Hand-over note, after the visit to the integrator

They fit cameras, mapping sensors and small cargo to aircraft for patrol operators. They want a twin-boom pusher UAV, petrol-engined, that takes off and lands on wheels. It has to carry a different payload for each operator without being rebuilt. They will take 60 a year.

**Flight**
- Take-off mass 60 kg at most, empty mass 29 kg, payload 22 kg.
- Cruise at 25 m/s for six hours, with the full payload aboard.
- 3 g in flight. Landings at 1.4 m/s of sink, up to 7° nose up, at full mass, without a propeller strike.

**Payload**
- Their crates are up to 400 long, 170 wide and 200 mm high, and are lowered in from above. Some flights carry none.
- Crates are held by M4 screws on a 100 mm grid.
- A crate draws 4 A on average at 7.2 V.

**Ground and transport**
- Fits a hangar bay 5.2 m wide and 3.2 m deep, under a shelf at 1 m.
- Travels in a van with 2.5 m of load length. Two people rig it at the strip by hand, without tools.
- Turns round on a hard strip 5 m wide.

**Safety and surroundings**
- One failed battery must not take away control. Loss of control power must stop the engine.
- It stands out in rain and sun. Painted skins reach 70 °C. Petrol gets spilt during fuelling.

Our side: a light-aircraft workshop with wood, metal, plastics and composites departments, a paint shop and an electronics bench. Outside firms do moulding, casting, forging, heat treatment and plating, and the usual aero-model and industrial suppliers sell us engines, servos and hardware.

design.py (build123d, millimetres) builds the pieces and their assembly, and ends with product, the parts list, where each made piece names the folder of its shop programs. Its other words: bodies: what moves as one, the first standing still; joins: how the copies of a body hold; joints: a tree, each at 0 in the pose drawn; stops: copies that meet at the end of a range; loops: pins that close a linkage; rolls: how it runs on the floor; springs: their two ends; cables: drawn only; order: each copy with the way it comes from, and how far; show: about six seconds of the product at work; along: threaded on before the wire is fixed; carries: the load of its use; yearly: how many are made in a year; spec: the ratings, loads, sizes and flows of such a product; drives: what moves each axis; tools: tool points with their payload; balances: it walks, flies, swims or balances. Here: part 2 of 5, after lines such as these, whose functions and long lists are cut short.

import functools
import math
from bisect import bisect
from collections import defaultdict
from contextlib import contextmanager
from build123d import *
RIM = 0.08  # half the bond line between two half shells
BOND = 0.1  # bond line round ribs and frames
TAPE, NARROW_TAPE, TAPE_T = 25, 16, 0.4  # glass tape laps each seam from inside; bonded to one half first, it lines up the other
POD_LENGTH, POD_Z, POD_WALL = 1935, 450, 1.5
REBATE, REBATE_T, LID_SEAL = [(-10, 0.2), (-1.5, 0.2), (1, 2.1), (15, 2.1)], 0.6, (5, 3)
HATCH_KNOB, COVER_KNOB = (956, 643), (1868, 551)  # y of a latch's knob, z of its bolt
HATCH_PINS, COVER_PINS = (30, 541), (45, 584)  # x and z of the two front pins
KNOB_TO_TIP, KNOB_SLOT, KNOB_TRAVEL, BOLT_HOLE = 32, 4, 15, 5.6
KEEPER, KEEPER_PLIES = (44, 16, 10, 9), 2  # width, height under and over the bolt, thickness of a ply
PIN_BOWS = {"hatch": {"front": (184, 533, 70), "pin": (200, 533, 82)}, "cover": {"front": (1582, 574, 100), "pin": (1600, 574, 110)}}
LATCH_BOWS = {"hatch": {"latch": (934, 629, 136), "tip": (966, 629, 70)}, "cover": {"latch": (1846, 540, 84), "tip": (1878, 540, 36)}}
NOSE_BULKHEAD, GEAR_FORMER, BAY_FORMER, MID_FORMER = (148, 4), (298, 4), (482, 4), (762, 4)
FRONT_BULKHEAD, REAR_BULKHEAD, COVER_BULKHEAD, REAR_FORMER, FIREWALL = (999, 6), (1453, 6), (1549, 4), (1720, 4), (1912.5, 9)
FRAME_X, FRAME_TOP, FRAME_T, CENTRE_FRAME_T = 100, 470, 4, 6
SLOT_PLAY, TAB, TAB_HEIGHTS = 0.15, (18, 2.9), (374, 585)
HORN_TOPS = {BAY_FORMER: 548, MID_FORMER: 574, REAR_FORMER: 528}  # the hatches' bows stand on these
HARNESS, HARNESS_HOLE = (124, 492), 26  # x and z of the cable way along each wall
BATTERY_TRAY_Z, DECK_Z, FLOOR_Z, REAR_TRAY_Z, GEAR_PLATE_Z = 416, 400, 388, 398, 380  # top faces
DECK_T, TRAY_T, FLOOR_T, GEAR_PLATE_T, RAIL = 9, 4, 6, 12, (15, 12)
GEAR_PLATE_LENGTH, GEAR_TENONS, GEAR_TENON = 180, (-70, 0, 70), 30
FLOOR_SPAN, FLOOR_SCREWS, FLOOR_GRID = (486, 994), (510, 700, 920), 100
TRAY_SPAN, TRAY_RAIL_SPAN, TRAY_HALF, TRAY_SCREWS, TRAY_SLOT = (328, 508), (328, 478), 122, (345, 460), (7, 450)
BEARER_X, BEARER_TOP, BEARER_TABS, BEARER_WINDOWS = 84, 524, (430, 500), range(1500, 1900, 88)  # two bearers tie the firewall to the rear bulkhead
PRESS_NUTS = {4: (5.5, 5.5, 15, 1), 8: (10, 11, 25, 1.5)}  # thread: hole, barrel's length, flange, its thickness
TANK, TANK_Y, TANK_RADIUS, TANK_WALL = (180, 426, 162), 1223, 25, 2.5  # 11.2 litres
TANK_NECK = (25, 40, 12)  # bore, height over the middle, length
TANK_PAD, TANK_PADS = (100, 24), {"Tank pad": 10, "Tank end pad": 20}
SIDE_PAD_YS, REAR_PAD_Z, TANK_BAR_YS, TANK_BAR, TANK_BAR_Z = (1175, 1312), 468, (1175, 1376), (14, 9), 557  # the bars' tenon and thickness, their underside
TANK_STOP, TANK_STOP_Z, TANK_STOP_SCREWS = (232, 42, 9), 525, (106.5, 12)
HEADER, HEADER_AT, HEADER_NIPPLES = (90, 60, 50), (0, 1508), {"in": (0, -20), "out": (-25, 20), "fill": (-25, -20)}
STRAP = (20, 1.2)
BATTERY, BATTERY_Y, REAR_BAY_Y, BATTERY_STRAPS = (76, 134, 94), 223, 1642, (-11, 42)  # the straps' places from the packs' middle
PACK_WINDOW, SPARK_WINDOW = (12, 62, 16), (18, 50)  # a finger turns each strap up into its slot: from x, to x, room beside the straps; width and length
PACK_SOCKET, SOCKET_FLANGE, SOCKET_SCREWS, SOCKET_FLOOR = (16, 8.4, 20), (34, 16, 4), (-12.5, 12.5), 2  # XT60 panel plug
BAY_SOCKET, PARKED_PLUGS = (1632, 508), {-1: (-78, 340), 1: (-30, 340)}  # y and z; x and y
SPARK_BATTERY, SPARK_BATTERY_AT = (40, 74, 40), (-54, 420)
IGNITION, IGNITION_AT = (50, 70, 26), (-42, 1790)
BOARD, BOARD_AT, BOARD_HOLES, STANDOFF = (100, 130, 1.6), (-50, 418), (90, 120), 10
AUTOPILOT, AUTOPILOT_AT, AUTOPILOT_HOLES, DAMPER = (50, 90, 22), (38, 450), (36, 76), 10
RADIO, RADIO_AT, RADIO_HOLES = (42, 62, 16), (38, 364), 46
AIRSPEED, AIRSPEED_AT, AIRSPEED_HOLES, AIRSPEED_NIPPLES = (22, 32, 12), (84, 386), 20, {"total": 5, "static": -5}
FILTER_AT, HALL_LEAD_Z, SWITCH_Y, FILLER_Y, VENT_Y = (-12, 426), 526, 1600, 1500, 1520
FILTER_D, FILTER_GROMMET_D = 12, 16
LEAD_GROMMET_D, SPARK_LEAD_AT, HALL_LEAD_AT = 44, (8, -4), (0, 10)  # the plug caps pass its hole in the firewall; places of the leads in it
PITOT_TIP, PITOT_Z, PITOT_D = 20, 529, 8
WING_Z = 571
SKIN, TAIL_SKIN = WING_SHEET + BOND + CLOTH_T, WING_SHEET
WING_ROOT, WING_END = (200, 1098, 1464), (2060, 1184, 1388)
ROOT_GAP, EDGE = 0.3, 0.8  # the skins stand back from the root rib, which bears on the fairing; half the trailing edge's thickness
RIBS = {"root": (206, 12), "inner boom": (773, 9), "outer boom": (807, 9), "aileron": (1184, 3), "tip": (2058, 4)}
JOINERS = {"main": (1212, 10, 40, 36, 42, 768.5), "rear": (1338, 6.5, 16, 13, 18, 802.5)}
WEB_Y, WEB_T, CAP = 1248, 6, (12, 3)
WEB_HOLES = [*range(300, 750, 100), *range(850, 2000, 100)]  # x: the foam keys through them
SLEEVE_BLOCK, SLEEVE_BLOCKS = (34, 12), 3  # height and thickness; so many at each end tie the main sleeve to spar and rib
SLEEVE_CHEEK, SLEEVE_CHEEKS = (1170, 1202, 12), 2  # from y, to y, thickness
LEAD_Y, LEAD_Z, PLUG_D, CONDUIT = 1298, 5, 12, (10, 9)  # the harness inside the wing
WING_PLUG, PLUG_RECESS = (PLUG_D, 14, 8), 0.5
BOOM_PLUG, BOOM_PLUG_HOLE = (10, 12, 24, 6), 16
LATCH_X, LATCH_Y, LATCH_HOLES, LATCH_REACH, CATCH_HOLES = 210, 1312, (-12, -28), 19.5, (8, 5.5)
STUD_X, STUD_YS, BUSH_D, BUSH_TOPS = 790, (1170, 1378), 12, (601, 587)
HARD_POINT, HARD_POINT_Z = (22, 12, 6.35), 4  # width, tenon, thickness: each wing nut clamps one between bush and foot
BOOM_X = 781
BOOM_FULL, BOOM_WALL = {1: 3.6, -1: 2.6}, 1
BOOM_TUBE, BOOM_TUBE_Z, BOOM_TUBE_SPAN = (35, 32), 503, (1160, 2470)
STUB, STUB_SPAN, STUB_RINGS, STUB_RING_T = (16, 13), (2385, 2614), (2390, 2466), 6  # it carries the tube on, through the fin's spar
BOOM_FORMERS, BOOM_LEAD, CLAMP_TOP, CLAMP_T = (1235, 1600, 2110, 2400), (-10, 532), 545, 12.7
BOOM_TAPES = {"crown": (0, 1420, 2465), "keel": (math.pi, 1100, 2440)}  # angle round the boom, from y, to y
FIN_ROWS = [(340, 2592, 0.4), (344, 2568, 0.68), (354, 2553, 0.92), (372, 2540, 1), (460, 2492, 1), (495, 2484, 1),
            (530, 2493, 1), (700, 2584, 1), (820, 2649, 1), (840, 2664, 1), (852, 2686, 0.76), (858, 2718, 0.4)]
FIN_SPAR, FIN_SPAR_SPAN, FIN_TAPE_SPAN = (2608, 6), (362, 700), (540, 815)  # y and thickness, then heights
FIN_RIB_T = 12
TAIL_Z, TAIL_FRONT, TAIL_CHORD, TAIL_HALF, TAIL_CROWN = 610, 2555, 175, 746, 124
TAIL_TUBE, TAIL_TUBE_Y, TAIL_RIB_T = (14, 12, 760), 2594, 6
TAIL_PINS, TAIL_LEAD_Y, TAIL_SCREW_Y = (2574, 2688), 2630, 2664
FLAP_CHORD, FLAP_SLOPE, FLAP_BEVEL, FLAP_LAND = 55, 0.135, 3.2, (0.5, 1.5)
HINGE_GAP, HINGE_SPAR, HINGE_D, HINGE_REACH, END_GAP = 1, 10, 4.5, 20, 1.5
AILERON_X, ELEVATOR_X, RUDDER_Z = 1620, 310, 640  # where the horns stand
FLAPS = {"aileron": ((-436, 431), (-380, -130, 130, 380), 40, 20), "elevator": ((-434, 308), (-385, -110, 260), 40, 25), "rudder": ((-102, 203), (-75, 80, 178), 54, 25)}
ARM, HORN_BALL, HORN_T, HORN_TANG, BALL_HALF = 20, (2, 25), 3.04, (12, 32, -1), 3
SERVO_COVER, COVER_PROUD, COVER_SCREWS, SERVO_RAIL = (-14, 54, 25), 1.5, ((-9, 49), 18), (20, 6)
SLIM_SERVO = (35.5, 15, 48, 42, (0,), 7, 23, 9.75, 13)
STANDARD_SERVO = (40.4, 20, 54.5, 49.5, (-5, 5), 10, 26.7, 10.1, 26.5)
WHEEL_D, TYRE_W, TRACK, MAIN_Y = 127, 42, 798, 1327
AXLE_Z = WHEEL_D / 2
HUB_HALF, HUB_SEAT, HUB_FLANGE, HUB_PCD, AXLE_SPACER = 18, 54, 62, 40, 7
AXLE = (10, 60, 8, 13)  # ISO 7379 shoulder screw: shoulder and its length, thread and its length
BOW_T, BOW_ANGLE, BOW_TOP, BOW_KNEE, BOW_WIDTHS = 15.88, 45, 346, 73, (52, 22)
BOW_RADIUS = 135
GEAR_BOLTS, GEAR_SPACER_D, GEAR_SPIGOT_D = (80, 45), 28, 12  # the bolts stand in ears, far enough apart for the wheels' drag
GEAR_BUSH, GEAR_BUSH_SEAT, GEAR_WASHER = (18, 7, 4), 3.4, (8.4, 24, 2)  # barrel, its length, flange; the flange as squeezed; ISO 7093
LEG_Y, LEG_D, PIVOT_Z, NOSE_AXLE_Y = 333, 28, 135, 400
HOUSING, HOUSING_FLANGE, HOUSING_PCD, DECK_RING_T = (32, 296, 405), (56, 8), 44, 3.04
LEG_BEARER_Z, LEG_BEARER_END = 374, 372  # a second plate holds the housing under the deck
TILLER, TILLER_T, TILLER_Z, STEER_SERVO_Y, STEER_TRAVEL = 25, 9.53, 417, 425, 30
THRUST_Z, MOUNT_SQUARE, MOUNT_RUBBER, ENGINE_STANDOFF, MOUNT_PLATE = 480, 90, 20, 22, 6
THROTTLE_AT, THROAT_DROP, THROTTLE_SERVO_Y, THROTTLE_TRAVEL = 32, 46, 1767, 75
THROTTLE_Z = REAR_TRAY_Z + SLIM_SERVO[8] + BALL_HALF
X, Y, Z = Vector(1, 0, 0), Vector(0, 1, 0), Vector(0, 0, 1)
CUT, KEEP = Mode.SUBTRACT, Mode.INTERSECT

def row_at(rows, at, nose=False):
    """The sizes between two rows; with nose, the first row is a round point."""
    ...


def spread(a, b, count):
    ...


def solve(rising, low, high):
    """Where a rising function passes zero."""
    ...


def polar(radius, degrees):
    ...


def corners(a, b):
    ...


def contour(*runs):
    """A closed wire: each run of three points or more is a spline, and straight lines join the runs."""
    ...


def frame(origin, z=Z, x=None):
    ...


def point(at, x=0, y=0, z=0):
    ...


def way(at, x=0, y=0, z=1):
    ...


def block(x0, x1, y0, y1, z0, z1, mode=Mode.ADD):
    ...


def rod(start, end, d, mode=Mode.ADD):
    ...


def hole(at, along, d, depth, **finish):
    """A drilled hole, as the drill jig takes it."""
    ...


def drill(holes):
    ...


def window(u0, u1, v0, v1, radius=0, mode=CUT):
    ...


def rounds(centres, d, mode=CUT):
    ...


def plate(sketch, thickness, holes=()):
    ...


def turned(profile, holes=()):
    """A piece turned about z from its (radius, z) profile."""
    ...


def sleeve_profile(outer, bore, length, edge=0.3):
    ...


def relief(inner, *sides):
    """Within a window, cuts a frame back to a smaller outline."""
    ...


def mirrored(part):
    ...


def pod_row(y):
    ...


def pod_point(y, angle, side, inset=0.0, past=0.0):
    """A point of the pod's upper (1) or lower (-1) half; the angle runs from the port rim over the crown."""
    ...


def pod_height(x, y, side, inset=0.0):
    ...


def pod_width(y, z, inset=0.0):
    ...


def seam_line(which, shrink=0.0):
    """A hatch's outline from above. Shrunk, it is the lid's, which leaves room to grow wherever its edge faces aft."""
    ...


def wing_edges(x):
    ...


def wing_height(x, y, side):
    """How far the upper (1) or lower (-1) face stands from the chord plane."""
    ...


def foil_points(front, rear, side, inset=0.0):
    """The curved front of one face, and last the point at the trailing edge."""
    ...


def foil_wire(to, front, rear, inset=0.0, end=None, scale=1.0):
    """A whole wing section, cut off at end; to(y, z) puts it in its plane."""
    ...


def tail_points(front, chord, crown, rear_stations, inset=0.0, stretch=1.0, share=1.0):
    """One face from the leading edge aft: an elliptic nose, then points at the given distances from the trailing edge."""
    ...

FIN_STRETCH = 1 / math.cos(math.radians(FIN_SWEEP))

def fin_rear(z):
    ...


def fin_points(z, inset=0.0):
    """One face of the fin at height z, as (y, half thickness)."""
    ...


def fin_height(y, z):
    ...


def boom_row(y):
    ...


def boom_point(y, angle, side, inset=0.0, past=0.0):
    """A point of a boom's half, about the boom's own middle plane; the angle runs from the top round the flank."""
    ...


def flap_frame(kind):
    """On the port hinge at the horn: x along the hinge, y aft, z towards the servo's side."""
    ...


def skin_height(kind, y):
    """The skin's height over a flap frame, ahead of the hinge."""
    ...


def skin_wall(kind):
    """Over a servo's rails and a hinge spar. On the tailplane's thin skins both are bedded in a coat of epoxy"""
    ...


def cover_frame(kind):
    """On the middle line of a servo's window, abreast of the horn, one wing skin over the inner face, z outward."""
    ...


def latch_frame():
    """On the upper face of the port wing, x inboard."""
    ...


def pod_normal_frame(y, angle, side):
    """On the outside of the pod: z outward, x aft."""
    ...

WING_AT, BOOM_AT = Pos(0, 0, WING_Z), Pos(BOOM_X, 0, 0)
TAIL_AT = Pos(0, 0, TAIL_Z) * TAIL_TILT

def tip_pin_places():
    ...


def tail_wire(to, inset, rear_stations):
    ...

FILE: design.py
# ---------------------------------------------------------------- frames of the pod
def pod_outline(station, lining=0.0):
    """What fits inside the shells, and inside a lining, over a frame's whole thickness, as (x, z)."""
    y, thickness = station
    def tighter(angle, side):
        p = min((pod_point(y + k * thickness / 2, angle, side, POD_WALL + BOND + lining) for k in (1, -1)), key=lambda p: math.hypot(p.X, p.Z - POD_Z))
        return p.X, p.Z
    upper, lower = ([tighter(a, side) for a in spread(0, math.pi, 25)] for side in (1, -1))
    return Face(contour(upper, [upper[-1], *lower[-2:0:-1], upper[0]]))


def pod_frame(station, rebate=0):
    """A frame's blank, cut back for the seam's tapes and, to the given half width, for a lid's rebate."""
    add(pod_outline(station))
    relief(pod_outline(station, TAPE_T + BOND), -200, 200, POD_Z - TAPE / 2 - 0.5, POD_Z + TAPE / 2 + 0.5)
    if rebate:
        relief(pod_outline(station, REBATE[0][1] + REBATE_T + BOND), -rebate, rebate, 520, 700)


def pin_slots(pins):
    with Locations(*[(s * pins[0], pins[1] - 4) for s in (1, -1)]):
        SlotCenterToCenter(8, 6.6, rotation=90, mode=CUT)


def harness_holes():
    rounds([(s * HARNESS[0], HARNESS[1]) for s in (1, -1)], HARNESS_HOLE)


def tab_slots():
    with Locations(*[(s * FRAME_X, z) for s in (1, -1) for z in TAB_HEIGHTS]):
        Rectangle(CENTRE_FRAME_T + SLOT_PLAY, TAB[0] + SLOT_PLAY, mode=CUT)


def bearer_slots(thickness):
    """The laser cuts no slot under three quarters of the sheet. Each tenon lies against its slot's outer side, and epoxy fills the rest."""
    width, outer = 0.75 * thickness, BEARER_X + (FRAME_T + SLOT_PLAY) / 2
    with Locations(*[(s * (outer - width / 2), z) for s in (1, -1) for z in BEARER_TABS]):
        Rectangle(width, TAB[0] + SLOT_PLAY, mode=CUT)


def make_nose_bulkhead():
    with BuildSketch() as outline:
        pod_frame(NOSE_BULKHEAD, 66)
        rounds([(0, PITOT_Z)], PITOT_D + 0.15)
        window(-55, 55, BATTERY_TRAY_Z + 12, 500, 25)
        pin_slots(HATCH_PINS)
    return plate(outline, NOSE_BULKHEAD[1])


def make_gear_former():
    with BuildSketch() as outline:
        pod_frame(GEAR_FORMER)
        window(-200, 200, 510, 700)
        window(6 - FRAME_X, FRAME_X - 6, BATTERY_TRAY_Z - 1, 700, 6)
        window(-60, 60, LEG_BEARER_Z + 3, DECK_Z - DECK_T - 3, 5)
    return plate(outline, GEAR_FORMER[1])


def crossing(sill):
    """Where the slots of a former and a lengthwise frame meet."""
    return (sill + 350) / 2


SILLS = {BAY_FORMER: DECK_Z, MID_FORMER: FLOOR_Z - FLOOR_T - RAIL[1]}


def bay_former(station):
    reach = FRAME_X + (FRAME_T + SLOT_PLAY) / 2
    with BuildSketch() as outline:
        pod_frame(station)
        window(-200, 200, HORN_TOPS[station], 700)
        window(-reach, reach, SILLS[station], 700)
        window(-138, 138, FRAME_TOP, 700, 10)
        for s in (1, -1):
            window(s * (reach - FRAME_T - SLOT_PLAY), s * reach, crossing(SILLS[station]), FRAME_TOP)
            window(s * (reach + 14), s * (pod_width(station[0], 415) - 18), 405, FRAME_TOP - 16, 10)
    return plate(outline, station[1])


def make_bay_former():
    return bay_former(BAY_FORMER)


def make_mid_former():
    return bay_former(MID_FORMER)


def make_front_bulkhead():
    with BuildSketch() as outline:
        pod_frame(FRONT_BULKHEAD, 105)
        window(5 - FRAME_X, FRAME_X - 5, FLOOR_Z - 2, TANK_BAR_Z, 18)
        window(-70, 70, 580, 622, 20)
        for s in (1, -1):
            window(s * 118, s * 162, 405, 466, 16)
            window(s * 118, s * 156, 520, 570, 16)
        harness_holes()
        tab_slots()
    return plate(outline, FRONT_BULKHEAD[1], front_bulkhead_holes())


def front_bulkhead_holes():
    return [hole((x, TANK_STOP_Z + z, FRONT_BULKHEAD[1] / 2), -Z, 2, FRONT_BULKHEAD[1] + 1) for x, z in corners(*TANK_STOP_SCREWS)]


def make_tank_stop():
    with BuildSketch() as outline:
        RectangleRounded(*TANK_STOP[:2], 6)
    return plate(outline, TANK_STOP[2], tank_stop_holes())


def tank_stop_holes():
    return [hole((x, z, TANK_STOP[2] / 2), -Z, 3.2, TANK_STOP[2] + 2) for x, z in corners(*TANK_STOP_SCREWS)]


def make_rear_bulkhead():
    with BuildSketch() as outline:
        pod_frame(REAR_BULKHEAD)
        window(-66, 66, REAR_TRAY_Z + 6, REAR_PAD_Z - 16, 20)
        window(-66, 66, REAR_PAD_Z + 16, 590, 25)
        rounds([(0, 374)], 14)
        bearer_slots(REAR_BULKHEAD[1])
        harness_holes()
        tab_slots()
    return plate(outline, REAR_BULKHEAD[1])


def make_cover_bulkhead():
    with BuildSketch() as outline:
        pod_frame(COVER_BULKHEAD, 112)
        window(-132, 132, REAR_TRAY_Z - TRAY_T, 556, 45)
        pin_slots(COVER_PINS)
    return plate(outline, COVER_BULKHEAD[1])


def make_rear_former():
    with BuildSketch() as outline:
        pod_frame(REAR_FORMER)
        window(-200, 200, HORN_TOPS[REAR_FORMER], 700)
        window(-103, 103, REAR_TRAY_Z - TRAY_T, 700, 16)
    return plate(outline, REAR_FORMER[1])


MOUNTS = [(x, THRUST_Z + z) for x, z in corners(MOUNT_SQUARE / 2, MOUNT_SQUARE / 2)]


def make_firewall():
    with BuildSketch() as outline:
        pod_frame(FIREWALL, 78)
        rounds(MOUNTS, 6.6)
        rounds([(ARM - 2, THROTTLE_Z)], 18)
        rounds([FILTER_AT], FILTER_GROMMET_D)
        rounds([(0, THRUST_Z)], LEAD_GROMMET_D)
        bearer_slots(FIREWALL[1])
    return plate(outline, FIREWALL[1])


def bolt_keeper_holes():
    return [hole((0, 0, KEEPER[3] / 2), -Z, BOLT_HOLE, KEEPER[3] + 3)]


def make_bolt_keeper():
    width, under, over, thickness = KEEPER
    with BuildSketch() as outline:
        window(-width / 2, width / 2, -under, over, 3, Mode.ADD)
    return plate(outline, thickness, bolt_keeper_holes())


def face_of(station, side):
    """A frame's rear (1) or front (-1) face."""
    return station[0] + side * station[1] / 2


def frame_edge(start, end, side, thickness):
    return [(y, pod_height(FRAME_X + thickness / 2, y, side, POD_WALL + BOND)) for y in spread(start, end, 15)]


def make_front_frame():
    start, end = face_of(GEAR_FORMER, 1), face_of(FRONT_BULKHEAD, -1)
    with BuildSketch() as outline:
        add(Face(contour(frame_edge(start, end, -1, FRAME_T), [(end, FRAME_TOP), (start, FRAME_TOP)])))
        window(end, end + TAB[1], TAB_HEIGHTS[0] - TAB[0] / 2, TAB_HEIGHTS[0] + TAB[0] / 2, mode=Mode.ADD)
        for (y, thickness), sill in SILLS.items():
            window(y - (thickness + SLOT_PLAY) / 2, y + (thickness + SLOT_PLAY) / 2, 300, crossing(sill))
        for a, b, low in ((320, 462, 412), (502, 612, 396), (632, 742, 396), (782, 870, 396), (890, 976, 396)):
            window(a, b, low, FRAME_TOP - 18, 18)
    return plate(outline, FRAME_T)


def make_centre_frame():
    start, end = face_of(FRONT_BULKHEAD, 1), face_of(REAR_BULKHEAD, -1)
    with BuildSketch() as outline:
        add(Face(contour(frame_edge(start, end, -1, CENTRE_FRAME_T), frame_edge(end, start, 1, CENTRE_FRAME_T))))
        for z in TAB_HEIGHTS:
            window(start - TAB[1], end + TAB[1], z - TAB[0] / 2, z + TAB[0] / 2, mode=Mode.ADD)
        for y, z, _, _, d, _ in JOINERS.values():
            rounds([(y, WING_Z + z)], d + SLOT_PLAY)
        for a, b, top in ((1025, 1160, 600), (1190, 1300, 530), (1325, 1428, 540)):
            window(a, b, FLOOR_Z + 22, top, 35)
        rounds([(LEAD_Y - 10, WING_Z + 15)], 26)
        with Locations(*[(MAIN_Y + y, GEAR_PLATE_Z - GEAR_PLATE_T / 2) for y in GEAR_TENONS]):
            Rectangle(GEAR_TENON + 2 * SLOT_PLAY, GEAR_PLATE_T + SLOT_PLAY, mode=CUT)
        with Locations(*[(y, TANK_BAR_Z + TANK_BAR[1] / 2) for y in TANK_BAR_YS]):
            Rectangle(*(v + SLOT_PLAY for v in TANK_BAR), mode=CUT)
    return plate(outline, CENTRE_FRAME_T)


def socket_cutout(at):
    with Locations(at):
        Rectangle(PACK_SOCKET[0] + 0.4, PACK_SOCKET[1] + 0.4, mode=CUT)
        rounds([(x, 0) for x in SOCKET_SCREWS], 3.3)


def make_engine_bearer():
    start, end = face_of(REAR_BULKHEAD, 1), face_of(FIREWALL, -1)
    with BuildSketch() as outline:
        Polygon((start, REAR_TRAY_Z), (end - 30, REAR_TRAY_Z), (end, REAR_TRAY_Z + 8), (end, BEARER_TOP), (start, BEARER_TOP), align=None)
        for z in BEARER_TABS:
            window(start - REAR_BULKHEAD[1], end + FIREWALL[1], z - TAB[0] / 2, z + TAB[0] / 2, mode=Mode.ADD)
        for y in BEARER_WINDOWS:
            window(y - 32, y + 32, REAR_TRAY_Z + 22, BEARER_TOP - 22, 25)
        socket_cutout(BAY_SOCKET)
    return plate(outline, FRAME_T)


def strap_slots(x, y, half, width=TRAY_T):
    with Locations((x - half - width / 2, y), (x + half + width / 2, y)):
        Rectangle(width, STRAP[0] + 2, mode=CUT)


def pack_seat(y):
    """Slots for the two straps round both packs, and a hand window under each pack."""
    inner, outer, beside = PACK_WINDOW
    for k in BATTERY_STRAPS:
        strap_slots(0, y + k, BATTERY[0] + 0.5)
    for s in (1, -1):
        window(s * inner, s * outer, y + BATTERY_STRAPS[0] - beside, y + BATTERY_STRAPS[1] + beside, 10)


def make_battery_tray():
    edge = [(pod_width(y, BATTERY_TRAY_Z - TRAY_T, POD_WALL + BOND), y) for y in spread(face_of(NOSE_BULKHEAD, 1), face_of(GEAR_FORMER, -1), 8)]
    with BuildSketch() as outline:
        add(Face(contour(edge, [(-x, y) for x, y in edge[::-1]])))
        pack_seat(BATTERY_Y)
    return plate(outline, TRAY_T)


def servo_screws(size):
    """The ear holes, from the output."""
    return [(k * size[3] / 2 - size[7], across) for k in (1, -1) for across in size[4]]


STEER_SERVO_AT = frame((TILLER - ARM, STEER_SERVO_Y, DECK_Z), Z, -Y)
THROTTLE_SERVO_AT = frame((0, THROTTLE_SERVO_Y, REAR_TRAY_Z), Z, -Y)
HOUSING_SCREWS = [polar(HOUSING_PCD / 2, 45 + 90 * k) for k in range(4)]


def servo_cutout(at, size):
    middle = point(at, -size[7])
    window(middle.X - size[1] / 2 - 0.25, middle.X + size[1] / 2 + 0.25, middle.Y - size[0] / 2 - 0.25, middle.Y + size[0] / 2 + 0.25)


def servo_pilots(at, size, thickness, d):
    return [hole((point(at, x, y).X, point(at, x, y).Y, thickness / 2), -Z, d, thickness + 1) for x, y in servo_screws(size)]


def nose_deck_holes():
    return servo_pilots(STEER_SERVO_AT, STANDARD_SERVO, DECK_T, 2) + [hole((x, LEG_Y + y, DECK_T / 2), -Z, 4.5, DECK_T + 2) for x, y in HOUSING_SCREWS]

def make_nose_deck():
    half = FRAME_X - FRAME_T / 2 - BOND
    with BuildSketch() as outline:
        window(-half, half, face_of(GEAR_FORMER, 1), face_of(BAY_FORMER, -1), mode=Mode.ADD)
        rounds([(0, LEG_Y)], HOUSING[0] + 0.8)
        servo_cutout(STEER_SERVO_AT, STANDARD_SERVO)
        strap_slots(*SPARK_BATTERY_AT, SPARK_BATTERY[0] / 2, DECK_T)
        with Locations(SPARK_BATTERY_AT):
            RectangleRounded(*SPARK_WINDOW, 6, mode=CUT)
        window(45, 80, 375, 460, 15)
    return plate(outline, DECK_T, nose_deck_holes())


def make_leg_bearer():
    half = FRAME_X - FRAME_T / 2 - BOND
    with BuildSketch() as outline:
        window(-half, half, face_of(GEAR_FORMER, 1), LEG_BEARER_END, mode=Mode.ADD)
        rounds([(0, LEG_Y)], HOUSING[0] + SLOT_PLAY)
        rounds([(s * 62, LEG_Y + 3) for s in (1, -1)], 36)
    return plate(outline, DECK_T)


FLOOR_RAIL_X, TRAY_RAIL_X = FRAME_X - FRAME_T / 2 - BOND - RAIL[0] / 2, FRAME_X + FRAME_T / 2 + BOND + RAIL[0] / 2


PAYLOAD_POINTS = [(s * FLOOR_GRID / 2, sum(FLOOR_SPAN) / 2 + k * FLOOR_GRID) for s in (1, -1) for k in range(-2, 3)]  # M4 on a grid of 100


def payload_floor_holes():
    screws = [hole((s * FLOOR_RAIL_X, y, FLOOR_T / 2), -Z, 3.2, FLOOR_T + 2) for s in (1, -1) for y in FLOOR_SCREWS]
    return screws + [hole((*p, FLOOR_T / 2), -Z, PRESS_NUTS[4][0], FLOOR_T + 3) for p in PAYLOAD_POINTS]


def make_payload_floor():
    half = FRAME_X - FRAME_T / 2 - 0.5
    with BuildSketch() as outline:
        window(-half, half, *FLOOR_SPAN, 4, Mode.ADD)
    return plate(outline, FLOOR_T, payload_floor_holes())


def rail_holes(span, screws):
    return [hole((0, y - sum(span) / 2, RAIL[1] / 2), -Z, 2, RAIL[1] + 1) for y in screws]


def rail(span, screws):
    with BuildPart() as piece:
        Box(RAIL[0], span[1] - span[0], RAIL[1])
        drill(rail_holes(span, screws))
    return piece.part


def make_floor_rail():
    return rail(FLOOR_SPAN, FLOOR_SCREWS)


def make_tray_rail():
    return rail(TRAY_RAIL_SPAN, TRAY_SCREWS)


def pattern(at, sizes):
    return [(at[0] + x, at[1] + y) for x, y in corners(sizes[0] / 2, sizes[1] / 2)]


BOARD_POSTS, DAMPERS = pattern(BOARD_AT, BOARD_HOLES), pattern(AUTOPILOT_AT, AUTOPILOT_HOLES)
UNIT_SCREWS = [(at[0], at[1] + s * pitch / 2) for at, pitch in ((RADIO_AT, RADIO_HOLES), (AIRSPEED_AT, AIRSPEED_HOLES)) for s in (1, -1)]


def make_avionics_tray():
    with BuildSketch() as outline:
        window(-TRAY_HALF, TRAY_HALF, *TRAY_SPAN, 10, Mode.ADD)
        rounds([(s * TRAY_RAIL_X, y) for s in (1, -1) for y in TRAY_SCREWS] + BOARD_POSTS + DAMPERS + UNIT_SCREWS, 3.3)
        window(BOARD_AT[0] - 30, BOARD_AT[0] + 30, BOARD_AT[1] - 48, BOARD_AT[1] + 48, 15)
        window(TRAY_SLOT[0] - 6, TRAY_SLOT[0] + 6, TRAY_SLOT[1] - 15, TRAY_SLOT[1] + 15, 4)
        for at in PARKED_PLUGS.values():
            socket_cutout(at)
    return plate(outline, TRAY_T)


CENTRE_HALF = FRAME_X - CENTRE_FRAME_T / 2 - BOND


def gear_plate_holes():
    return [hole((x, y, GEAR_PLATE_T / 2), -Z, PRESS_NUTS[8][0], GEAR_PLATE_T + 3) for x, y in corners(*GEAR_BOLTS)]


def make_gear_plate():
    with BuildSketch() as outline:
        Rectangle(2 * CENTRE_HALF, GEAR_PLATE_LENGTH)
        with Locations(*[(0, y) for y in GEAR_TENONS]):
            Rectangle(2 * FRAME_X + CENTRE_FRAME_T, GEAR_TENON)
        window(-48, 48, -52, 52, 30)
    return plate(outline, GEAR_PLATE_T, gear_plate_holes())


def make_tank_floor():
    with BuildSketch() as outline:
        window(-CENTRE_HALF, CENTRE_HALF, face_of(FRONT_BULKHEAD, 1), face_of(REAR_BULKHEAD, -1), mode=Mode.ADD)
        for y, half in ((1150, 76), (1235, 52), (MAIN_Y, 52)):
            window(-half, half, y - 35, y + 35, 14)
        with Locations(*[(math.copysign(CENTRE_HALF, x), MAIN_Y + y) for x, y in corners(*GEAR_BOLTS)]):  # the gear's nuts come out through these notches
            RectangleRounded(2 * (CENTRE_HALF - GEAR_BOLTS[0]) + GEAR_SPACER_D, GEAR_SPACER_D, 6, mode=CUT)
    return plate(outline, TRAY_T)


def make_tank_bar():
    with BuildSketch() as outline:
        Rectangle(2 * CENTRE_HALF, TANK_PAD[1])
        Rectangle(2 * FRAME_X + CENTRE_FRAME_T, TANK_BAR[0])
    return plate(outline, TANK_BAR[1])


def rear_tray_holes():
    return servo_pilots(THROTTLE_SERVO_AT, SLIM_SERVO, TRAY_T, 2.2)


def make_rear_tray():
    half, end = BEARER_X + FRAME_T / 2, face_of(FIREWALL, -1)
    with BuildSketch() as outline:
        flank = [(half, face_of(REAR_BULKHEAD, 1)), (half, end - 45), (half - 10, end)]
        Polygon(*flank, *[(-x, y) for x, y in flank[::-1]], align=None)
        servo_cutout(THROTTLE_SERVO_AT, SLIM_SERVO)
        strap_slots(*HEADER_AT, HEADER[0] / 2)
        strap_slots(*IGNITION_AT, IGNITION[0] / 2)
        pack_seat(REAR_BAY_Y)
        window(-55, 55, 1840, 1890, 20)
    return plate(outline, TRAY_T, rear_tray_holes())


BOW_PLY = 4


def lid_bow(y, foot, half, holes=(), d=6.1, arch=0):
    """A rib inside a hatch, with its pin or latch holes, or open under an arch of that depth."""
    with BuildSketch() as outline:
        add(pod_outline((y, BOW_PLY)))
        window(-half, half, foot, 700, mode=KEEP)
        if holes:
            rounds(holes, d)
        if arch:
            with Locations((0, foot)):
                Ellipse(half - arch, pod_row(y)[1] - foot - arch, mode=CUT)
    return plate(outline, BOW_PLY)


def pin_bow(which, name, pins):
    return lid_bow(*PIN_BOWS[which][name], [(s * pins[0], pins[1]) for s in (1, -1)])


def latch_bow(which, name, knob):
    return lid_bow(*LATCH_BOWS[which][name], [(0, knob[1])], 10.1)


def make_hatch_front_bow():
    return pin_bow("hatch", "front", HATCH_PINS)


def make_hatch_pin_bow():
    return pin_bow("hatch", "pin", HATCH_PINS)


def make_hatch_bay_bow():
    return lid_bow(BAY_FORMER[0], HORN_TOPS[BAY_FORMER], 150, arch=14)


def make_hatch_mid_bow():
    return lid_bow(MID_FORMER[0], HORN_TOPS[MID_FORMER], 157, arch=16)


def make_hatch_latch_bow():
    return latch_bow("hatch", "latch", HATCH_KNOB)


def make_hatch_tip_bow():
    return latch_bow("hatch", "tip", HATCH_KNOB)


def make_cover_front_bow():
    return pin_bow("cover", "front", COVER_PINS)


def make_cover_pin_bow():
    return pin_bow("cover", "pin", COVER_PINS)


def make_cover_mid_bow():
    return lid_bow(REAR_FORMER[0], HORN_TOPS[REAR_FORMER], 109, arch=12)


def make_cover_latch_bow():
    return latch_bow("cover", "latch", COVER_KNOB)


def make_cover_tip_bow():
    return latch_bow("cover", "tip", COVER_KNOB)


def tank_body(inset=0):
    bore, z, length = TANK_NECK
    with BuildPart() as body:
        Box(*(v - 2 * inset for v in TANK))
        fillet(body.edges(), TANK_RADIUS - inset)
        rod((0, TANK[1] / 2 - 10, z), (0, TANK[1] / 2 + length - inset, z), bore - 1 + 2 * (TANK_WALL - inset))
    return body.part


def tank_holes():
    """The neck is opened, and its bore sized for the stopper."""
    bore, z, length = TANK_NECK
    return [hole((0, TANK[1] / 2 + length, z), -Y, bore, length + 8)]


def make_fuel_tank():
    with BuildPart() as tank:
        add(tank_body())
        add(tank_body(TANK_WALL), mode=CUT)
        drill(tank_holes())
    return tank.part


# ---------------------------------------------------------------- inside the wing, booms and tail
PANELS = {panel: (face_of(RIBS[inboard], 1), face_of(RIBS[outboard], -1))
          for panel, inboard, outboard in (("inner", "root", "inner boom"), ("middle", "outer boom", "aileron"), ("outer", "aileron", "tip"))}
BOOM_BAY = (face_of(RIBS["inner boom"], 1), face_of(RIBS["outer boom"], -1))
WEB_SPAN = (PANELS["inner"][0], PANELS["outer"][1])
CAP_LENGTH = WEB_SPAN[1] - WEB_SPAN[0] - 0.6
HALVED_RIBS = ("inner boom", "outer boom", "aileron")


def web_edge(x, side):
    """The spar web's upper or lower edge: a straight line, one carbon cap and one bond line under the skin."""
    ends = [side * (min(wing_height(v, WEB_Y + k * CAP[0] / 2, side) for k in (1, -1)) - SKIN - BOND - CAP[1]) for v in WEB_SPAN]
    return ends[0] + (ends[1] - ends[0]) * (x - WEB_SPAN[0]) / (WEB_SPAN[1] - WEB_SPAN[0])


def web_middle(x):
    return (web_edge(x, 1) + web_edge(x, -1)) / 2


def web_holes():
    for x in WEB_HOLES:
        rounds([(x, web_middle(x))], round(0.35 * (web_edge(x, 1) - web_edge(x, -1))))


def make_spar_web():
    with BuildSketch() as outline:
        Polygon(*[(x, web_edge(x, side)) for x, side in zip((*WEB_SPAN, *WEB_SPAN[::-1]), (-1, -1, 1, 1))], align=None)
        for x, thickness in (RIBS[which] for which in HALVED_RIBS):
            window(x - (thickness + SLOT_PLAY) / 2, x + (thickness + SLOT_PLAY) / 2, web_middle(x), 60)
        web_holes()
    return plate(outline, WEB_T)


def wing_rib(which):
    x, thickness = RIBS[which]
    front, rear = wing_edges(x + thickness / 2)
    end = rear - (FLAP_CHORD + HINGE_GAP + HINGE_SPAR + 1.2 if which == "tip" else 18)
    with BuildSketch() as outline:
        section = lambda lining: Face(foil_wire(lambda y, z: (y, z), front, rear, SKIN + BOND + lining, end))
        add(section(0))
        if which in HALVED_RIBS:
            relief(section(TAPE_T + BOND), front, front + TAPE / 2, -60, 60)
            window(WEB_Y - (WEB_T + SLOT_PLAY) / 2, WEB_Y + (WEB_T + SLOT_PLAY) / 2, -60, web_middle(x) + 0.05)
            for side in (1, -1):
                window(WEB_Y - CAP[0] / 2 - 0.15, WEB_Y + CAP[0] / 2 + 0.15, web_edge(x, side) - side * 0.1, side * 60)
        for y, z, _, _, d, reach in JOINERS.values():
            if x < reach:
                rounds([(y, z)], d + SLOT_PLAY)
        if which == "tip":
            rounds(tip_pin_places(), 6.1)
        else:
            rounds([(LEAD_Y, LEAD_Z)], PLUG_D + 0.1 if which == "root" else CONDUIT[0] + SLOT_PLAY)
        if "boom" in which:
            with Locations(*[(y, HARD_POINT_Z) for y in STUD_YS]):
                Rectangle(*(v + SLOT_PLAY for v in HARD_POINT[1:]), mode=CUT)
    return plate(outline, thickness)


def make_root_rib():
    return wing_rib("root")


def make_inner_boom_rib():
    return wing_rib("inner boom")


def make_outer_boom_rib():
    return wing_rib("outer boom")


def make_aileron_rib():
    return wing_rib("aileron")


def make_tip_rib():
    return wing_rib("tip")


def make_sleeve_block():
    y, z, _, _, d, _ = JOINERS["main"]
    with BuildSketch() as outline:
        window(y + 15, WEB_Y - WEB_T / 2 - BOND, z - SLEEVE_BLOCK[0] / 2, z + SLEEVE_BLOCK[0] / 2, mode=Mode.ADD)
        rounds([(y, z)], d + SLOT_PLAY)
    return plate(outline, SLEEVE_BLOCK[1])


def make_sleeve_cheek():
    """It fills the wing from skin to skin, and reaches under and over the sleeve."""
    y, z, _, _, d, reach = JOINERS["main"]
    with BuildSketch() as outline:
        add(Face(foil_wire(lambda v, h: (v, h), *wing_edges(reach), SKIN + BOND, WEB_Y)))
        window(*SLEEVE_CHEEK[:2], -60, 60, mode=KEEP)
        rounds([(y, z)], d + SLOT_PLAY)
    return plate(outline, SLEEVE_CHEEK[2])


BAY_WIDTH = BOOM_BAY[1] - BOOM_BAY[0] - 2 * BOND
SOCKET_BLOCK, SOCKET_BLOCK_Z = (22, 6), -5.5


def hard_point_holes():
    return [hole((0, 0, HARD_POINT[2] / 2), -Z, 6.6, HARD_POINT[2] + 3)]


def make_hard_point():
    """Its tenons lie in both boom ribs."""
    with BuildSketch() as outline:
        Rectangle(BAY_WIDTH, HARD_POINT[0])
        Rectangle(PANELS["middle"][0] - PANELS["inner"][1] - 2 * BOND, HARD_POINT[1])
    return plate(outline, HARD_POINT[2], hard_point_holes())


def make_socket_block():
    with BuildSketch() as outline:
        Rectangle(BAY_WIDTH, SOCKET_BLOCK[0])
        rounds([(0, 0)], BOOM_PLUG[0] + SLOT_PLAY)
    return plate(outline, SOCKET_BLOCK[1])


LATCH_PAD = (35, 20, 6)


def latch_pad_holes():
    return [hole((x - sum(LATCH_HOLES) / 2, 0, LATCH_PAD[2] / 2), -Z, 2, LATCH_PAD[2] + 1) for x in LATCH_HOLES]


def make_latch_pad():
    with BuildSketch() as outline:
        RectangleRounded(*LATCH_PAD[:2], 3)
    return plate(outline, LATCH_PAD[2], latch_pad_holes())


HARD_POINT_FACES = [WING_Z + HARD_POINT_Z + k * HARD_POINT[2] / 2 for k in (-1, 1)]
BOOM_FOOT_PROFILE = sleeve_profile(BUSH_D, 6.6, HARD_POINT_FACES[0] - CLAMP_TOP, 0.6)


def make_boom_foot():
    return turned(BOOM_FOOT_PROFILE)


def boom_bush_profile(k):
    return sleeve_profile(BUSH_D, 6.6, BUSH_TOPS[k] - HARD_POINT_FACES[1], 0.6)


def make_front_boom_bush():
    return turned(boom_bush_profile(0))


def make_rear_boom_bush():
    return turned(boom_bush_profile(1))


BOOM_FORMER_T = 4


def boom_former(index):
    y = BOOM_FORMERS[index]
    def section(lining):
        def tighter(angle):
            p = min((boom_point(y + k * BOOM_FORMER_T / 2, angle, 1, BOOM_WALL + BOND + lining) for k in (1, -1)), key=lambda p: math.hypot(p.X, p.Z - boom_row(y)[3]))
            return p.X, p.Z - BOOM_TUBE_Z
        flank = [tighter(a) for a in spread(0, math.pi, 21)]
        return Face(contour(flank, [(-x, z) for x, z in flank[::-1]]))
    with BuildSketch() as outline:
        add(section(0))
        for angle, start, _ in BOOM_TAPES.values():
            if y > start:
                relief(section(TAPE_T + 2 * BOND), -NARROW_TAPE / 2 - 0.5, NARROW_TAPE / 2 + 0.5, 0, 100 * math.cos(angle))
        rounds([(0, 0)], BOOM_TUBE[0] + SLOT_PLAY)
        if index == 0:
            rounds([(s * BOOM_LEAD[0], BOOM_LEAD[1] - BOOM_TUBE_Z) for s in (1, -1)], 12)
    return plate(outline, BOOM_FORMER_T)


def make_boom_former_1():
    return boom_former(0)


def make_boom_former_2():
    return boom_former(1)


def make_boom_former_3():
    return boom_former(2)


def make_boom_former_4():
    return boom_former(3)


def boom_clamp_holes():
    return [hole((STUD_X - BOOM_X, CLAMP_TOP - BOOM_TUBE_Z, 0), -Y, 5, 19, tap=6, tap_depth=14.5)]


def make_boom_saddle():
    with BuildSketch() as outline:
        Circle(BOOM_TUBE[0] / 2 + 5)
        window(0, 2 * (STUD_X - BOOM_X), 0, CLAMP_TOP - BOOM_TUBE_Z, 1.5, Mode.ADD)
        window(-30, 30, -30, -10)  # it reaches two thirds round the tube
        rounds([(0, 0)], BOOM_TUBE[0] + SLOT_PLAY)
    return plate(outline, CLAMP_T, boom_clamp_holes())


def make_stub_ring():
    with BuildSketch() as outline:
        Circle((BOOM_TUBE[1] - SLOT_PLAY) / 2)
        rounds([(0, 0)], STUB[0] + SLOT_PLAY)
    return plate(outline, STUB_RING_T)


def fin_room(y, z):
    """Half the width inside the fin, less the bond line."""
    slope = math.hypot(1, (fin_height(y + 0.5, z) - fin_height(y - 0.5, z)), (fin_height(y, z + 0.5) - fin_height(y, z - 0.5)))
    return fin_height(y, z) - (BOOM_WALL + BOND) * slope


def fin_rib_holes():
    cross = lambda y, d: hole((y, 15, 0), -Y, d, 32)
    return [cross(TAIL_SCREW_Y, 4.5), cross(TAIL_LEAD_Y, 8), *[cross(y, 6.1) for y in TAIL_PINS]]


def make_fin_rib():
    start, end = row_at(FIN_ROWS, TAIL_Z + FIN_RIB_T)[0] + 10, fin_rear(TAIL_Z - FIN_RIB_T) - (FLAP_CHORD + HINGE_GAP + HINGE_SPAR) * FIN_STRETCH
    flank = [(y, min(fin_room(y, TAIL_Z + k * FIN_RIB_T / 2) for k in (1, -1))) for y in (start + (end - start) * s ** 1.5 for s in spread(0, 1, 20))]
    with BuildSketch() as outline:
        add(Face(contour(flank, [(y, -x) for y, x in flank[::-1]])))
        window(TAIL_LEAD_Y - 8, TAIL_LEAD_Y + 22, -5.5, 5.5, 4)
        window(face_of(FIN_SPAR, -1) - SLOT_PLAY / 2, face_of(FIN_SPAR, 1) + SLOT_PLAY / 2, -SLOT_PLAY / 2, 20)
    return plate(outline, FIN_RIB_T, fin_rib_holes())


def make_fin_spar():
    """It sits on the boom's stub, and is halved into the fin rib that carries the tailplane."""
    flank = [(min(fin_room(face_of(FIN_SPAR, k), z) for k in (1, -1)), z) for z in spread(*FIN_SPAR_SPAN, 35)]
    with BuildSketch() as outline:
        add(Face(contour(flank, [(-x, z) for x, z in flank[::-1]])))
        rounds([(0, BOOM_TUBE_Z)], STUB[0] + SLOT_PLAY)
        window(0, 20, TAIL_Z - (FIN_RIB_T + SLOT_PLAY) / 2, TAIL_Z + (FIN_RIB_T + SLOT_PLAY) / 2)
    return plate(outline, FIN_SPAR[1])


def tail_room():
    """The tailplane's section between its skins, up to the elevator spar."""
    return Face(tail_wire(lambda y, z: (y, z), TAIL_SKIN + BOND, [FLAP_CHORD + HINGE_GAP + HINGE_SPAR + 0.2]))


def make_tailplane_rib():
    with BuildSketch() as outline:
        add(tail_room())
        rounds([(TAIL_TUBE_Y, 0)], TAIL_TUBE[0] + SLOT_PLAY)
        rounds([(TAIL_LEAD_Y, 0)], CONDUIT[0] + SLOT_PLAY)
    return plate(outline, TAIL_RIB_T)


# ---------------------------------------------------------------- tapes, rebates and foam, laid and poured in the shells
def tape(curve, stations, wall, width=TAPE, relieved=False):
    """A tape behind a seam. curve(station, inset) is the shell's section, with the seam at its middle point; relieved, it is the tape's room in the foam."""
    def section(station):
        faces = []
        for inset in ((wall / 2, wall + 2 * BOND + TAPE_T) if relieved else (wall + BOND, wall + BOND + TAPE_T)):
            points = [Vector(p) for p in curve(station, inset)]
            line = Edge.make_spline(points, parameters=list(range(len(points))))
            seam, half = line.param_at_point(points[len(points) // 2]), width / 2 + 1.5 * relieved
            faces.append([line.position_at(seam + s / line.length) for s in spread(-half, half, 13)])
        return contour(faces[0], faces[1][::-1])
    with BuildPart() as piece:
        add(Solid.make_loft([section(station) for station in stations]))
    return piece.part


POD_TAPE_SPAN, TAIL_INSIDE = (face_of(NOSE_BULKHEAD, -1), face_of(FIREWALL, 1)), TAIL_HALF - TAIL_RIB_T - BOND


@functools.cache
def make_port_pod_tape():
    flank = lambda y, inset: [pod_point(y, abs(a), 1 if a > 0 else -1, inset) for a in spread(-0.3, 0.3, 31)]
    return tape(flank, [POD_TAPE_SPAN[0], 180, *spread(225, 1780, 30), 1822, 1856, 1884, POD_TAPE_SPAN[1]], POD_WALL)


def make_starboard_pod_tape():
    return mirrored(make_port_pod_tape())


def wing_nose(x, inset):
    upper, lower = ([(x, y, side * h) for y, h in foil_points(*wing_edges(x), side, inset)[:9]] for side in (1, -1))
    return upper[::-1] + lower[1:]


@functools.cache
def make_port_wing_tape():
    return tape(wing_nose, spread(WEB_SPAN[0] + BOND, WEB_SPAN[1] - BOND, 9), SKIN)


def make_starboard_wing_tape():
    return mirrored(make_port_wing_tape())


def tail_nose(x, inset):
    points = tail_points(TAIL_FRONT, TAIL_CHORD, TAIL_CROWN, [], inset)
    return [(x, y, h) for y, h in points[::-1]] + [(x, y, -h) for y, h in points[1:]]


def make_tailplane_tape():
    return tape(tail_nose, (-TAIL_INSIDE, TAIL_INSIDE), TAIL_SKIN)


def boom_tape(which):
    seam, start, end = BOOM_TAPES[which]
    across = lambda y, inset: [boom_point(y, abs(seam - abs(a)), 1 if a > 0 else -1, inset) for a in (k * math.pi / 20 for k in range(-4, 5))]
    return tape(across, spread(start, end, round((end - start) / 25)), BOOM_WALL + BOND, NARROW_TAPE)


def make_crown_tape():
    return boom_tape("crown")


def make_keel_tape():
    return boom_tape("keel")


def make_fin_tape():
    def nose(z, inset):
        points = fin_points(z, inset)[:9]
        return [(h, y, z) for y, h in points[::-1]] + [(-h, y, z) for y, h in points[1:]]
    return tape(nose, spread(*FIN_TAPE_SPAN, 12), BOOM_WALL + BOND)


def on_pod(p):
    """The place on the upper shell that lies over or under a point."""
    slope = lambda q: math.atan2(q.Z - POD_Z, q.X)
    return pod_normal_frame(p.Y, solve(lambda a: slope(pod_point(p.Y, a, 1)) - slope(p), 0, 2), 1)


@functools.cache
def rebate_sections(which):
    """Round the port half of an opening: the rebate's corners, each with the way into the pod."""
    line, sections = seam_line(which), []
    edge = lambda t: Vector((p := line.position_at(t % 1)).X, p.Y, pod_height(p.X, p.Y, 1, POD_WALL))
    for t in spread(0, 0.5, round(line.length / 22)):
        out = way(on_pod(edge(t)))
        across = out.cross(edge(t + 0.001) - edge(t - 0.001)).normalized()
        places = [on_pod(edge(t) + out * POD_WALL + across * s) for s, _ in REBATE]
        sections.append([(point(at, z=-POD_WALL - depth), -way(at)) for at, (_, depth) in zip(places, REBATE)])
    return sections


def round_opening(which, corners_of):
    """A strip right round an opening, lofted through the sections of one half and mirrored."""
    sections = [corners_of(section) for section in rebate_sections(which)]
    for k in (0, -1):
        sections[k] = [Vector(0, p.Y, p.Z) for p in sections[k]]
    with BuildPart() as strip:
        add(Solid.make_loft([contour(*[[p] for p in section]) for section in sections]))
        mirror(about=Plane.YZ)
    return strip.part


def rebate(which):
    return round_opening(which, lambda section: [p for p, _ in section] + [p + down * REBATE_T for p, down in section[::-1]])


def lid_seal(which):
    def on_land(section):
        (outer, _), (inner, down) = section[2:]
        foot = [inner + (outer - inner).normalized() * s - down * 0.05 for s in (0.3, 0.3 + LID_SEAL[0])]
        return foot + [p - down * LID_SEAL[1] for p in foot[::-1]]
    return round_opening(which, on_land)


def make_hatch_rebate():
    return rebate("hatch")


def make_cover_rebate():
    return rebate("cover")


def make_hatch_seal():
    return lid_seal("hatch")


def make_cover_seal():
    return lid_seal("cover")


# Waxed boards dam the foam at the edges, and waxed plugs keep it out of each servo's bay and off the hinge points; the leads run in conduits
SERVO_BAY = (COVER_SCREWS[0][0] - 0.75 * SERVO_RAIL[0] - 1, COVER_SCREWS[0][1] + 0.75 * SERVO_RAIL[0] + 1, SERVO_COVER[2] + 1)
CONDUITS = {"inner": (WING_ROOT[0] + PLUG_RECESS + WING_PLUG[1], BOOM_BAY[0]), "outer": (BOOM_BAY[1], AILERON_X - SERVO_BAY[1] - 1),
            "tail": (ELEVATOR_X - SERVO_BAY[0], TAIL_HALF)}


def servo_room(kind, at, depth):
    """Takes a servo's bay and its surface's hinge points out of the foam; at turns a port place into the foam's own."""
    with Locations(at(cover_frame(kind))):
        block(*SERVO_BAY[:2], -SERVO_BAY[2], SERVO_BAY[2], -depth, 5, CUT)
    drill([hole(point(at(flap_frame(kind) * Pos(x, 0, 0))), way(at(flap_frame(kind)), 0, -1, 0), HINGE_D + 0.2, HINGE_REACH + 0.5) for x in FLAPS[kind][1]])

@functools.cache
def wing_foam(panel):
    start, end = PANELS[panel][0] + BOND, PANELS[panel][1] - BOND
    section = lambda x: foil_wire(lambda y, z: (x, y, z), *wing_edges(x), SKIN + BOND, wing_edges(x)[1] - 8)
    own = lambda at: WING_AT.inverse() * at
    with BuildPart() as foam:
        add(Solid.make_loft([section(start), section(end)], ruled=True))
        add(tape(wing_nose, (start - 1, end + 1), SKIN, relieved=True), mode=CUT)
        with BuildSketch(Plane.XZ.offset(-WEB_Y)):
            window(0, 2100, -60, 60, mode=Mode.ADD)
            web_holes()
        extrude(amount=WEB_T / 2 + BOND, both=True, mode=CUT)
        with BuildSketch(Plane.XZ.offset(-WEB_Y)):
            for side in (1, -1):
                Polygon(*[(x, web_edge(x, side) - side * BOND) for x in (0, 2100)[::side]], *[(x, side * 60) for x in (2100, 0)[::side]], align=None)
        extrude(amount=CAP[0] / 2 + BOND, both=True, mode=CUT)
        rod((start - 1, LEAD_Y, LEAD_Z), (CONDUITS["outer"][1] + 4, LEAD_Y, LEAD_Z), CONDUIT[0] + 2 * BOND, CUT)
        if panel == "inner":
            drill([hole((start - 1, y, z), X, d + 2 * BOND, reach) for y, z, _, _, d, reach in JOINERS.values()])
            rod((start - 1, LEAD_Y, LEAD_Z), (CONDUITS[panel][0] + BOND, LEAD_Y, LEAD_Z), PLUG_D + 2 * BOND, CUT)
            for x, s in ((start, 1), (end, -1)):
                block(x - s, x + s * SLEEVE_BLOCKS * (SLEEVE_BLOCK[1] + BOND), JOINERS["main"][0] + 14, WEB_Y, -60, 60, CUT)
            block(end + 1, end - SLEEVE_CHEEKS * (SLEEVE_CHEEK[2] + BOND), SLEEVE_CHEEK[0] - BOND, SLEEVE_CHEEK[1] + BOND, -60, 60, CUT)
            with Locations(own(latch_frame()) * Pos(sum(LATCH_HOLES) / 2, 0, 0)):
                Box(LATCH_PAD[0] + 2, LATCH_PAD[1] + 3, 2 * (SKIN + LATCH_PAD[2] + 1.5), mode=CUT)
        if panel == "outer":
            with Locations(own(flap_frame("aileron"))):
                block(FLAPS["aileron"][0][0] - 20, FLAPS["aileron"][0][1] + 20, -HINGE_GAP - HINGE_SPAR - BOND, 80, -30, 30, CUT)
            servo_room("aileron", own, 18)
            drill([hole((end + 1, y, z), -X, 6.2, 6) for y, z in tip_pin_places()])
    return foam.part


def make_port_inner_foam():
    return wing_foam("inner")


def make_port_middle_foam():
    return wing_foam("middle")


def make_port_outer_foam():
    return wing_foam("outer")


def make_starboard_inner_foam():
    return mirrored(wing_foam("inner"))


def make_starboard_middle_foam():
    return mirrored(wing_foam("middle"))


def make_starboard_outer_foam():
    return mirrored(wing_foam("outer"))


def make_tailplane_foam():
    with BuildPart() as foam:
        with BuildSketch(Plane.YZ):
            add(tail_room())
            rounds([(TAIL_TUBE_Y, 0)], TAIL_TUBE[0] + 2 * BOND)
        extrude(amount=TAIL_INSIDE)
        add(tape(tail_nose, (-1, TAIL_HALF), TAIL_SKIN, relieved=True), mode=CUT)
        rod((CONDUITS["tail"][0] - 4, TAIL_LEAD_Y, 0), (TAIL_HALF, TAIL_LEAD_Y, 0), CONDUIT[0] + 2 * BOND, CUT)
        servo_room("elevator", lambda at: TAIL_AT.inverse() * at, 30)
        mirror(about=Plane.YZ)
    return foam.part


# ---------------------------------------------------------------- control surfaces
FLAP_FACE = [FLAP_LAND, (FLAP_BEVEL, EDGE + FLAP_SLOPE * (FLAP_CHORD - FLAP_BEVEL)), (FLAP_CHORD, EDGE)]
FLAP_SECTION = FLAP_FACE + [(y, -h) for y, h in FLAP_FACE[::-1]]
HORN_SLOT = 3.175


def flap_holes(kind, hand=1):
    return [hole((hand * x, 0, 0), Y, HINGE_D + 0.1, HINGE_REACH + 3) for x in FLAPS[kind][1]]


def flap(kind, hand):
    start, end = sorted(hand * x for x in FLAPS[kind][0])
    with BuildPart() as piece:
        with BuildSketch(Plane.YZ.offset(start)):
            add(Face(contour(*[[p] for p in FLAP_SECTION])))
        extrude(amount=end - start)
        with BuildSketch(Plane(horn_slot_frame(hand))):
            SlotCenterToCenter(HORN_TANG[1] - HORN_TANG[0] + 0.4, HORN_SLOT, rotation=90)
        extrude(amount=12, mode=CUT)
        drill(flap_holes(kind, hand))
    return piece.part


FLAP_WEDGE = math.degrees(math.atan(FLAP_SLOPE))


def horn_slot_frame(hand=1):
    """The floor of the horn's slot, which lies parallel to the surface's far face."""
    return Pos(hand * (BALL_HALF + HORN_T / 2), sum(HORN_TANG[:2]) / 2, HORN_TANG[2]) * Rot(FLAP_WEDGE, 0, 0)


def make_port_aileron():
    return flap("aileron", 1)


def make_starboard_aileron():
    return flap("aileron", -1)


def make_port_elevator():
    return flap("elevator", 1)


def make_starboard_elevator():
    return flap("elevator", -1)


def make_port_rudder():
    return flap("rudder", 1)


def make_starboard_rudder():
    return flap("rudder", -1)


def hinge_spar_plan(kind):
    """Section, ends and hinge holes of the strip that closes the skins ahead of a surface."""
    room = lambda y: skin_height(kind, y) - (skin_wall(kind) + RIM) * math.hypot(1, skin_height(kind, 0) - skin_height(kind, 1))
    rear, front = -HINGE_GAP, -HINGE_GAP - HINGE_SPAR
    (start, end), hinges = FLAPS[kind][:2]
    if kind == "elevator":
        start, end, hinges = ELEVATOR_X - TAIL_HALF, ELEVATOR_X + TAIL_HALF, [*hinges, *(2 * ELEVATOR_X - x for x in hinges)]
    holes = [hole((x, rear, 0), -Y, HINGE_D + 0.1, HINGE_SPAR + 2) for x in hinges]
    return [(rear, room(rear)), (front, room(front)), (front, -room(front)), (rear, -room(rear))], start, end, holes


def hinge_spar(kind):
    section, start, end, holes = hinge_spar_plan(kind)
    with BuildPart() as spar:
        with BuildSketch(Plane.YZ.offset(start)):
            Polygon(*section, align=None)
        extrude(amount=end - start)
        drill(holes)
    return spar.part


def make_aileron_spar():
    return hinge_spar("aileron")


def make_elevator_spar():
    return hinge_spar("elevator")


def make_rudder_spar():
    return hinge_spar("rudder")


def horn_holes():
    return [hole((*HORN_BALL, HORN_T / 2), -Z, 2.5, HORN_T + 3, tap=3, tap_depth=HORN_T + 1.5)]


def make_horn():
    start, end, _ = HORN_TANG
    foot = [point(horn_slot_frame(), 0, s * (end - start) / 2, 0.1) for s in (-1, 1)]
    head = [point(horn_slot_frame(), 0, s * (end - start) / 2, h) for s, h in ((1, 6), (-1, 11.5))]
    with BuildSketch() as outline:
        with BuildSketch():
            rounds([HORN_BALL], 9, Mode.ADD)
            Polygon(*[(p.Y, p.Z) for p in head], ((head[0].Y + head[1].Y) / 2, 12), align=None)
            make_hull()
        Polygon(*[(p.Y, p.Z) for p in foot + head], align=None)
    return plate(outline, HORN_T, horn_holes())


SERVO_IN_COVER = frame((BALL_HALF + SLIM_SERVO[8], -SLIM_SERVO[7], -SKIN - SLIM_SERVO[1] / 2 - 0.05), -X, -Y)
COVER_HOLES = [(x, s * COVER_SCREWS[1]) for x in COVER_SCREWS[0] for s in (1, -1)]


@functools.cache
def make_port_servo_cover():
    start, end, half = SERVO_COVER
    ears = SERVO_IN_COVER.position
    with BuildPart() as cover:
        with BuildSketch(Plane.XY.offset(COVER_PROUD)):
            window(start, end, -half, half, 3, Mode.ADD)
            window(BALL_HALF - 0.7, BALL_HALF + 3.7, ears.Y - 12.5, ears.Y + 12.5, 1)
            rounds(COVER_HOLES, 2.5)
        extrude(amount=-SKIN - COVER_PROUD)
        chamfer(cover.faces().sort_by(Axis.Z)[-1].outer_wire().edges(), 0.5)
        for s in (1, -1):
            block(ears.X, ears.X + 10, s * (SLIM_SERVO[0] / 2 + 0.2), s * (half - 0.5), -SKIN, ears.Z - 4)
        drill([hole(point(SERVO_IN_COVER, x, y), X, 1.7, 8.5) for x, y in servo_screws(SLIM_SERVO)])
    return cover.part


def make_starboard_servo_cover():
    return mirrored(make_port_servo_cover())


def servo_rail_holes():
    return [hole((SERVO_RAIL[0] / 4, s * COVER_SCREWS[1], SERVO_RAIL[1] / 2), -Z, 1.6, SERVO_RAIL[1] + 1) for s in (1, -1)]


def make_servo_rail():
    with BuildSketch() as outline:
        RectangleRounded(SERVO_RAIL[0], 2 * SERVO_COVER[2], 2)
    return plate(outline, SERVO_RAIL[1], servo_rail_holes())


# ---------------------------------------------------------------- landing gear
def bow_plan():
    """Centres of the bow's upper and lower bend, and the straight length between them."""
    knee = Vector(TRACK / 2 - HUB_HALF - AXLE_SPACER - BOW_RADIUS - BOW_T, 0, BOW_KNEE)
    drop = BOW_TOP - BOW_RADIUS - BOW_T - BOW_KNEE
    return knee + Vector(-drop / math.tan(math.radians(BOW_ANGLE)), 0, drop), knee, drop / math.sin(math.radians(BOW_ANGLE))


def bow_width(angle):
    """At that angle round the upper bend. One straight taper runs from the start of this bend to the start of the lower one."""
    root, foot = BOW_WIDTHS
    arc = lambda degrees: math.radians(degrees) * (BOW_RADIUS + BOW_T / 2)
    return root + (foot - root) * arc(angle) / (arc(BOW_ANGLE) + bow_plan()[2])


def bow_axle_holes():
    return [hole((s * (TRACK / 2 - HUB_HALF - AXLE_SPACER), 0, AXLE_Z), X * -s, AXLE[0] + 0.1, BOW_T + 4) for s in (1, -1)]


def bow_bolt_holes():
    return [hole((x, y, BOW_TOP), -Z, GEAR_BUSH[0], BOW_T + 7) for x, y in corners(*GEAR_BOLTS)]


BOW_EAR = (15, 20)  # radius round a bolt, half width at its root


def bow_ears(x):
    """The outline of the two ears at one pair of bolts."""
    with BuildSketch(mode=Mode.PRIVATE) as ears:
        rounds([(x, s * GEAR_BOLTS[1]) for s in (1, -1)], 2 * BOW_EAR[0], Mode.ADD)
        window(x - BOW_EAR[1], x + BOW_EAR[1], 2 - BOW_WIDTHS[0] / 2, BOW_WIDTHS[0] / 2 - 2, mode=Mode.ADD)
        make_hull()
    return ears.sketch
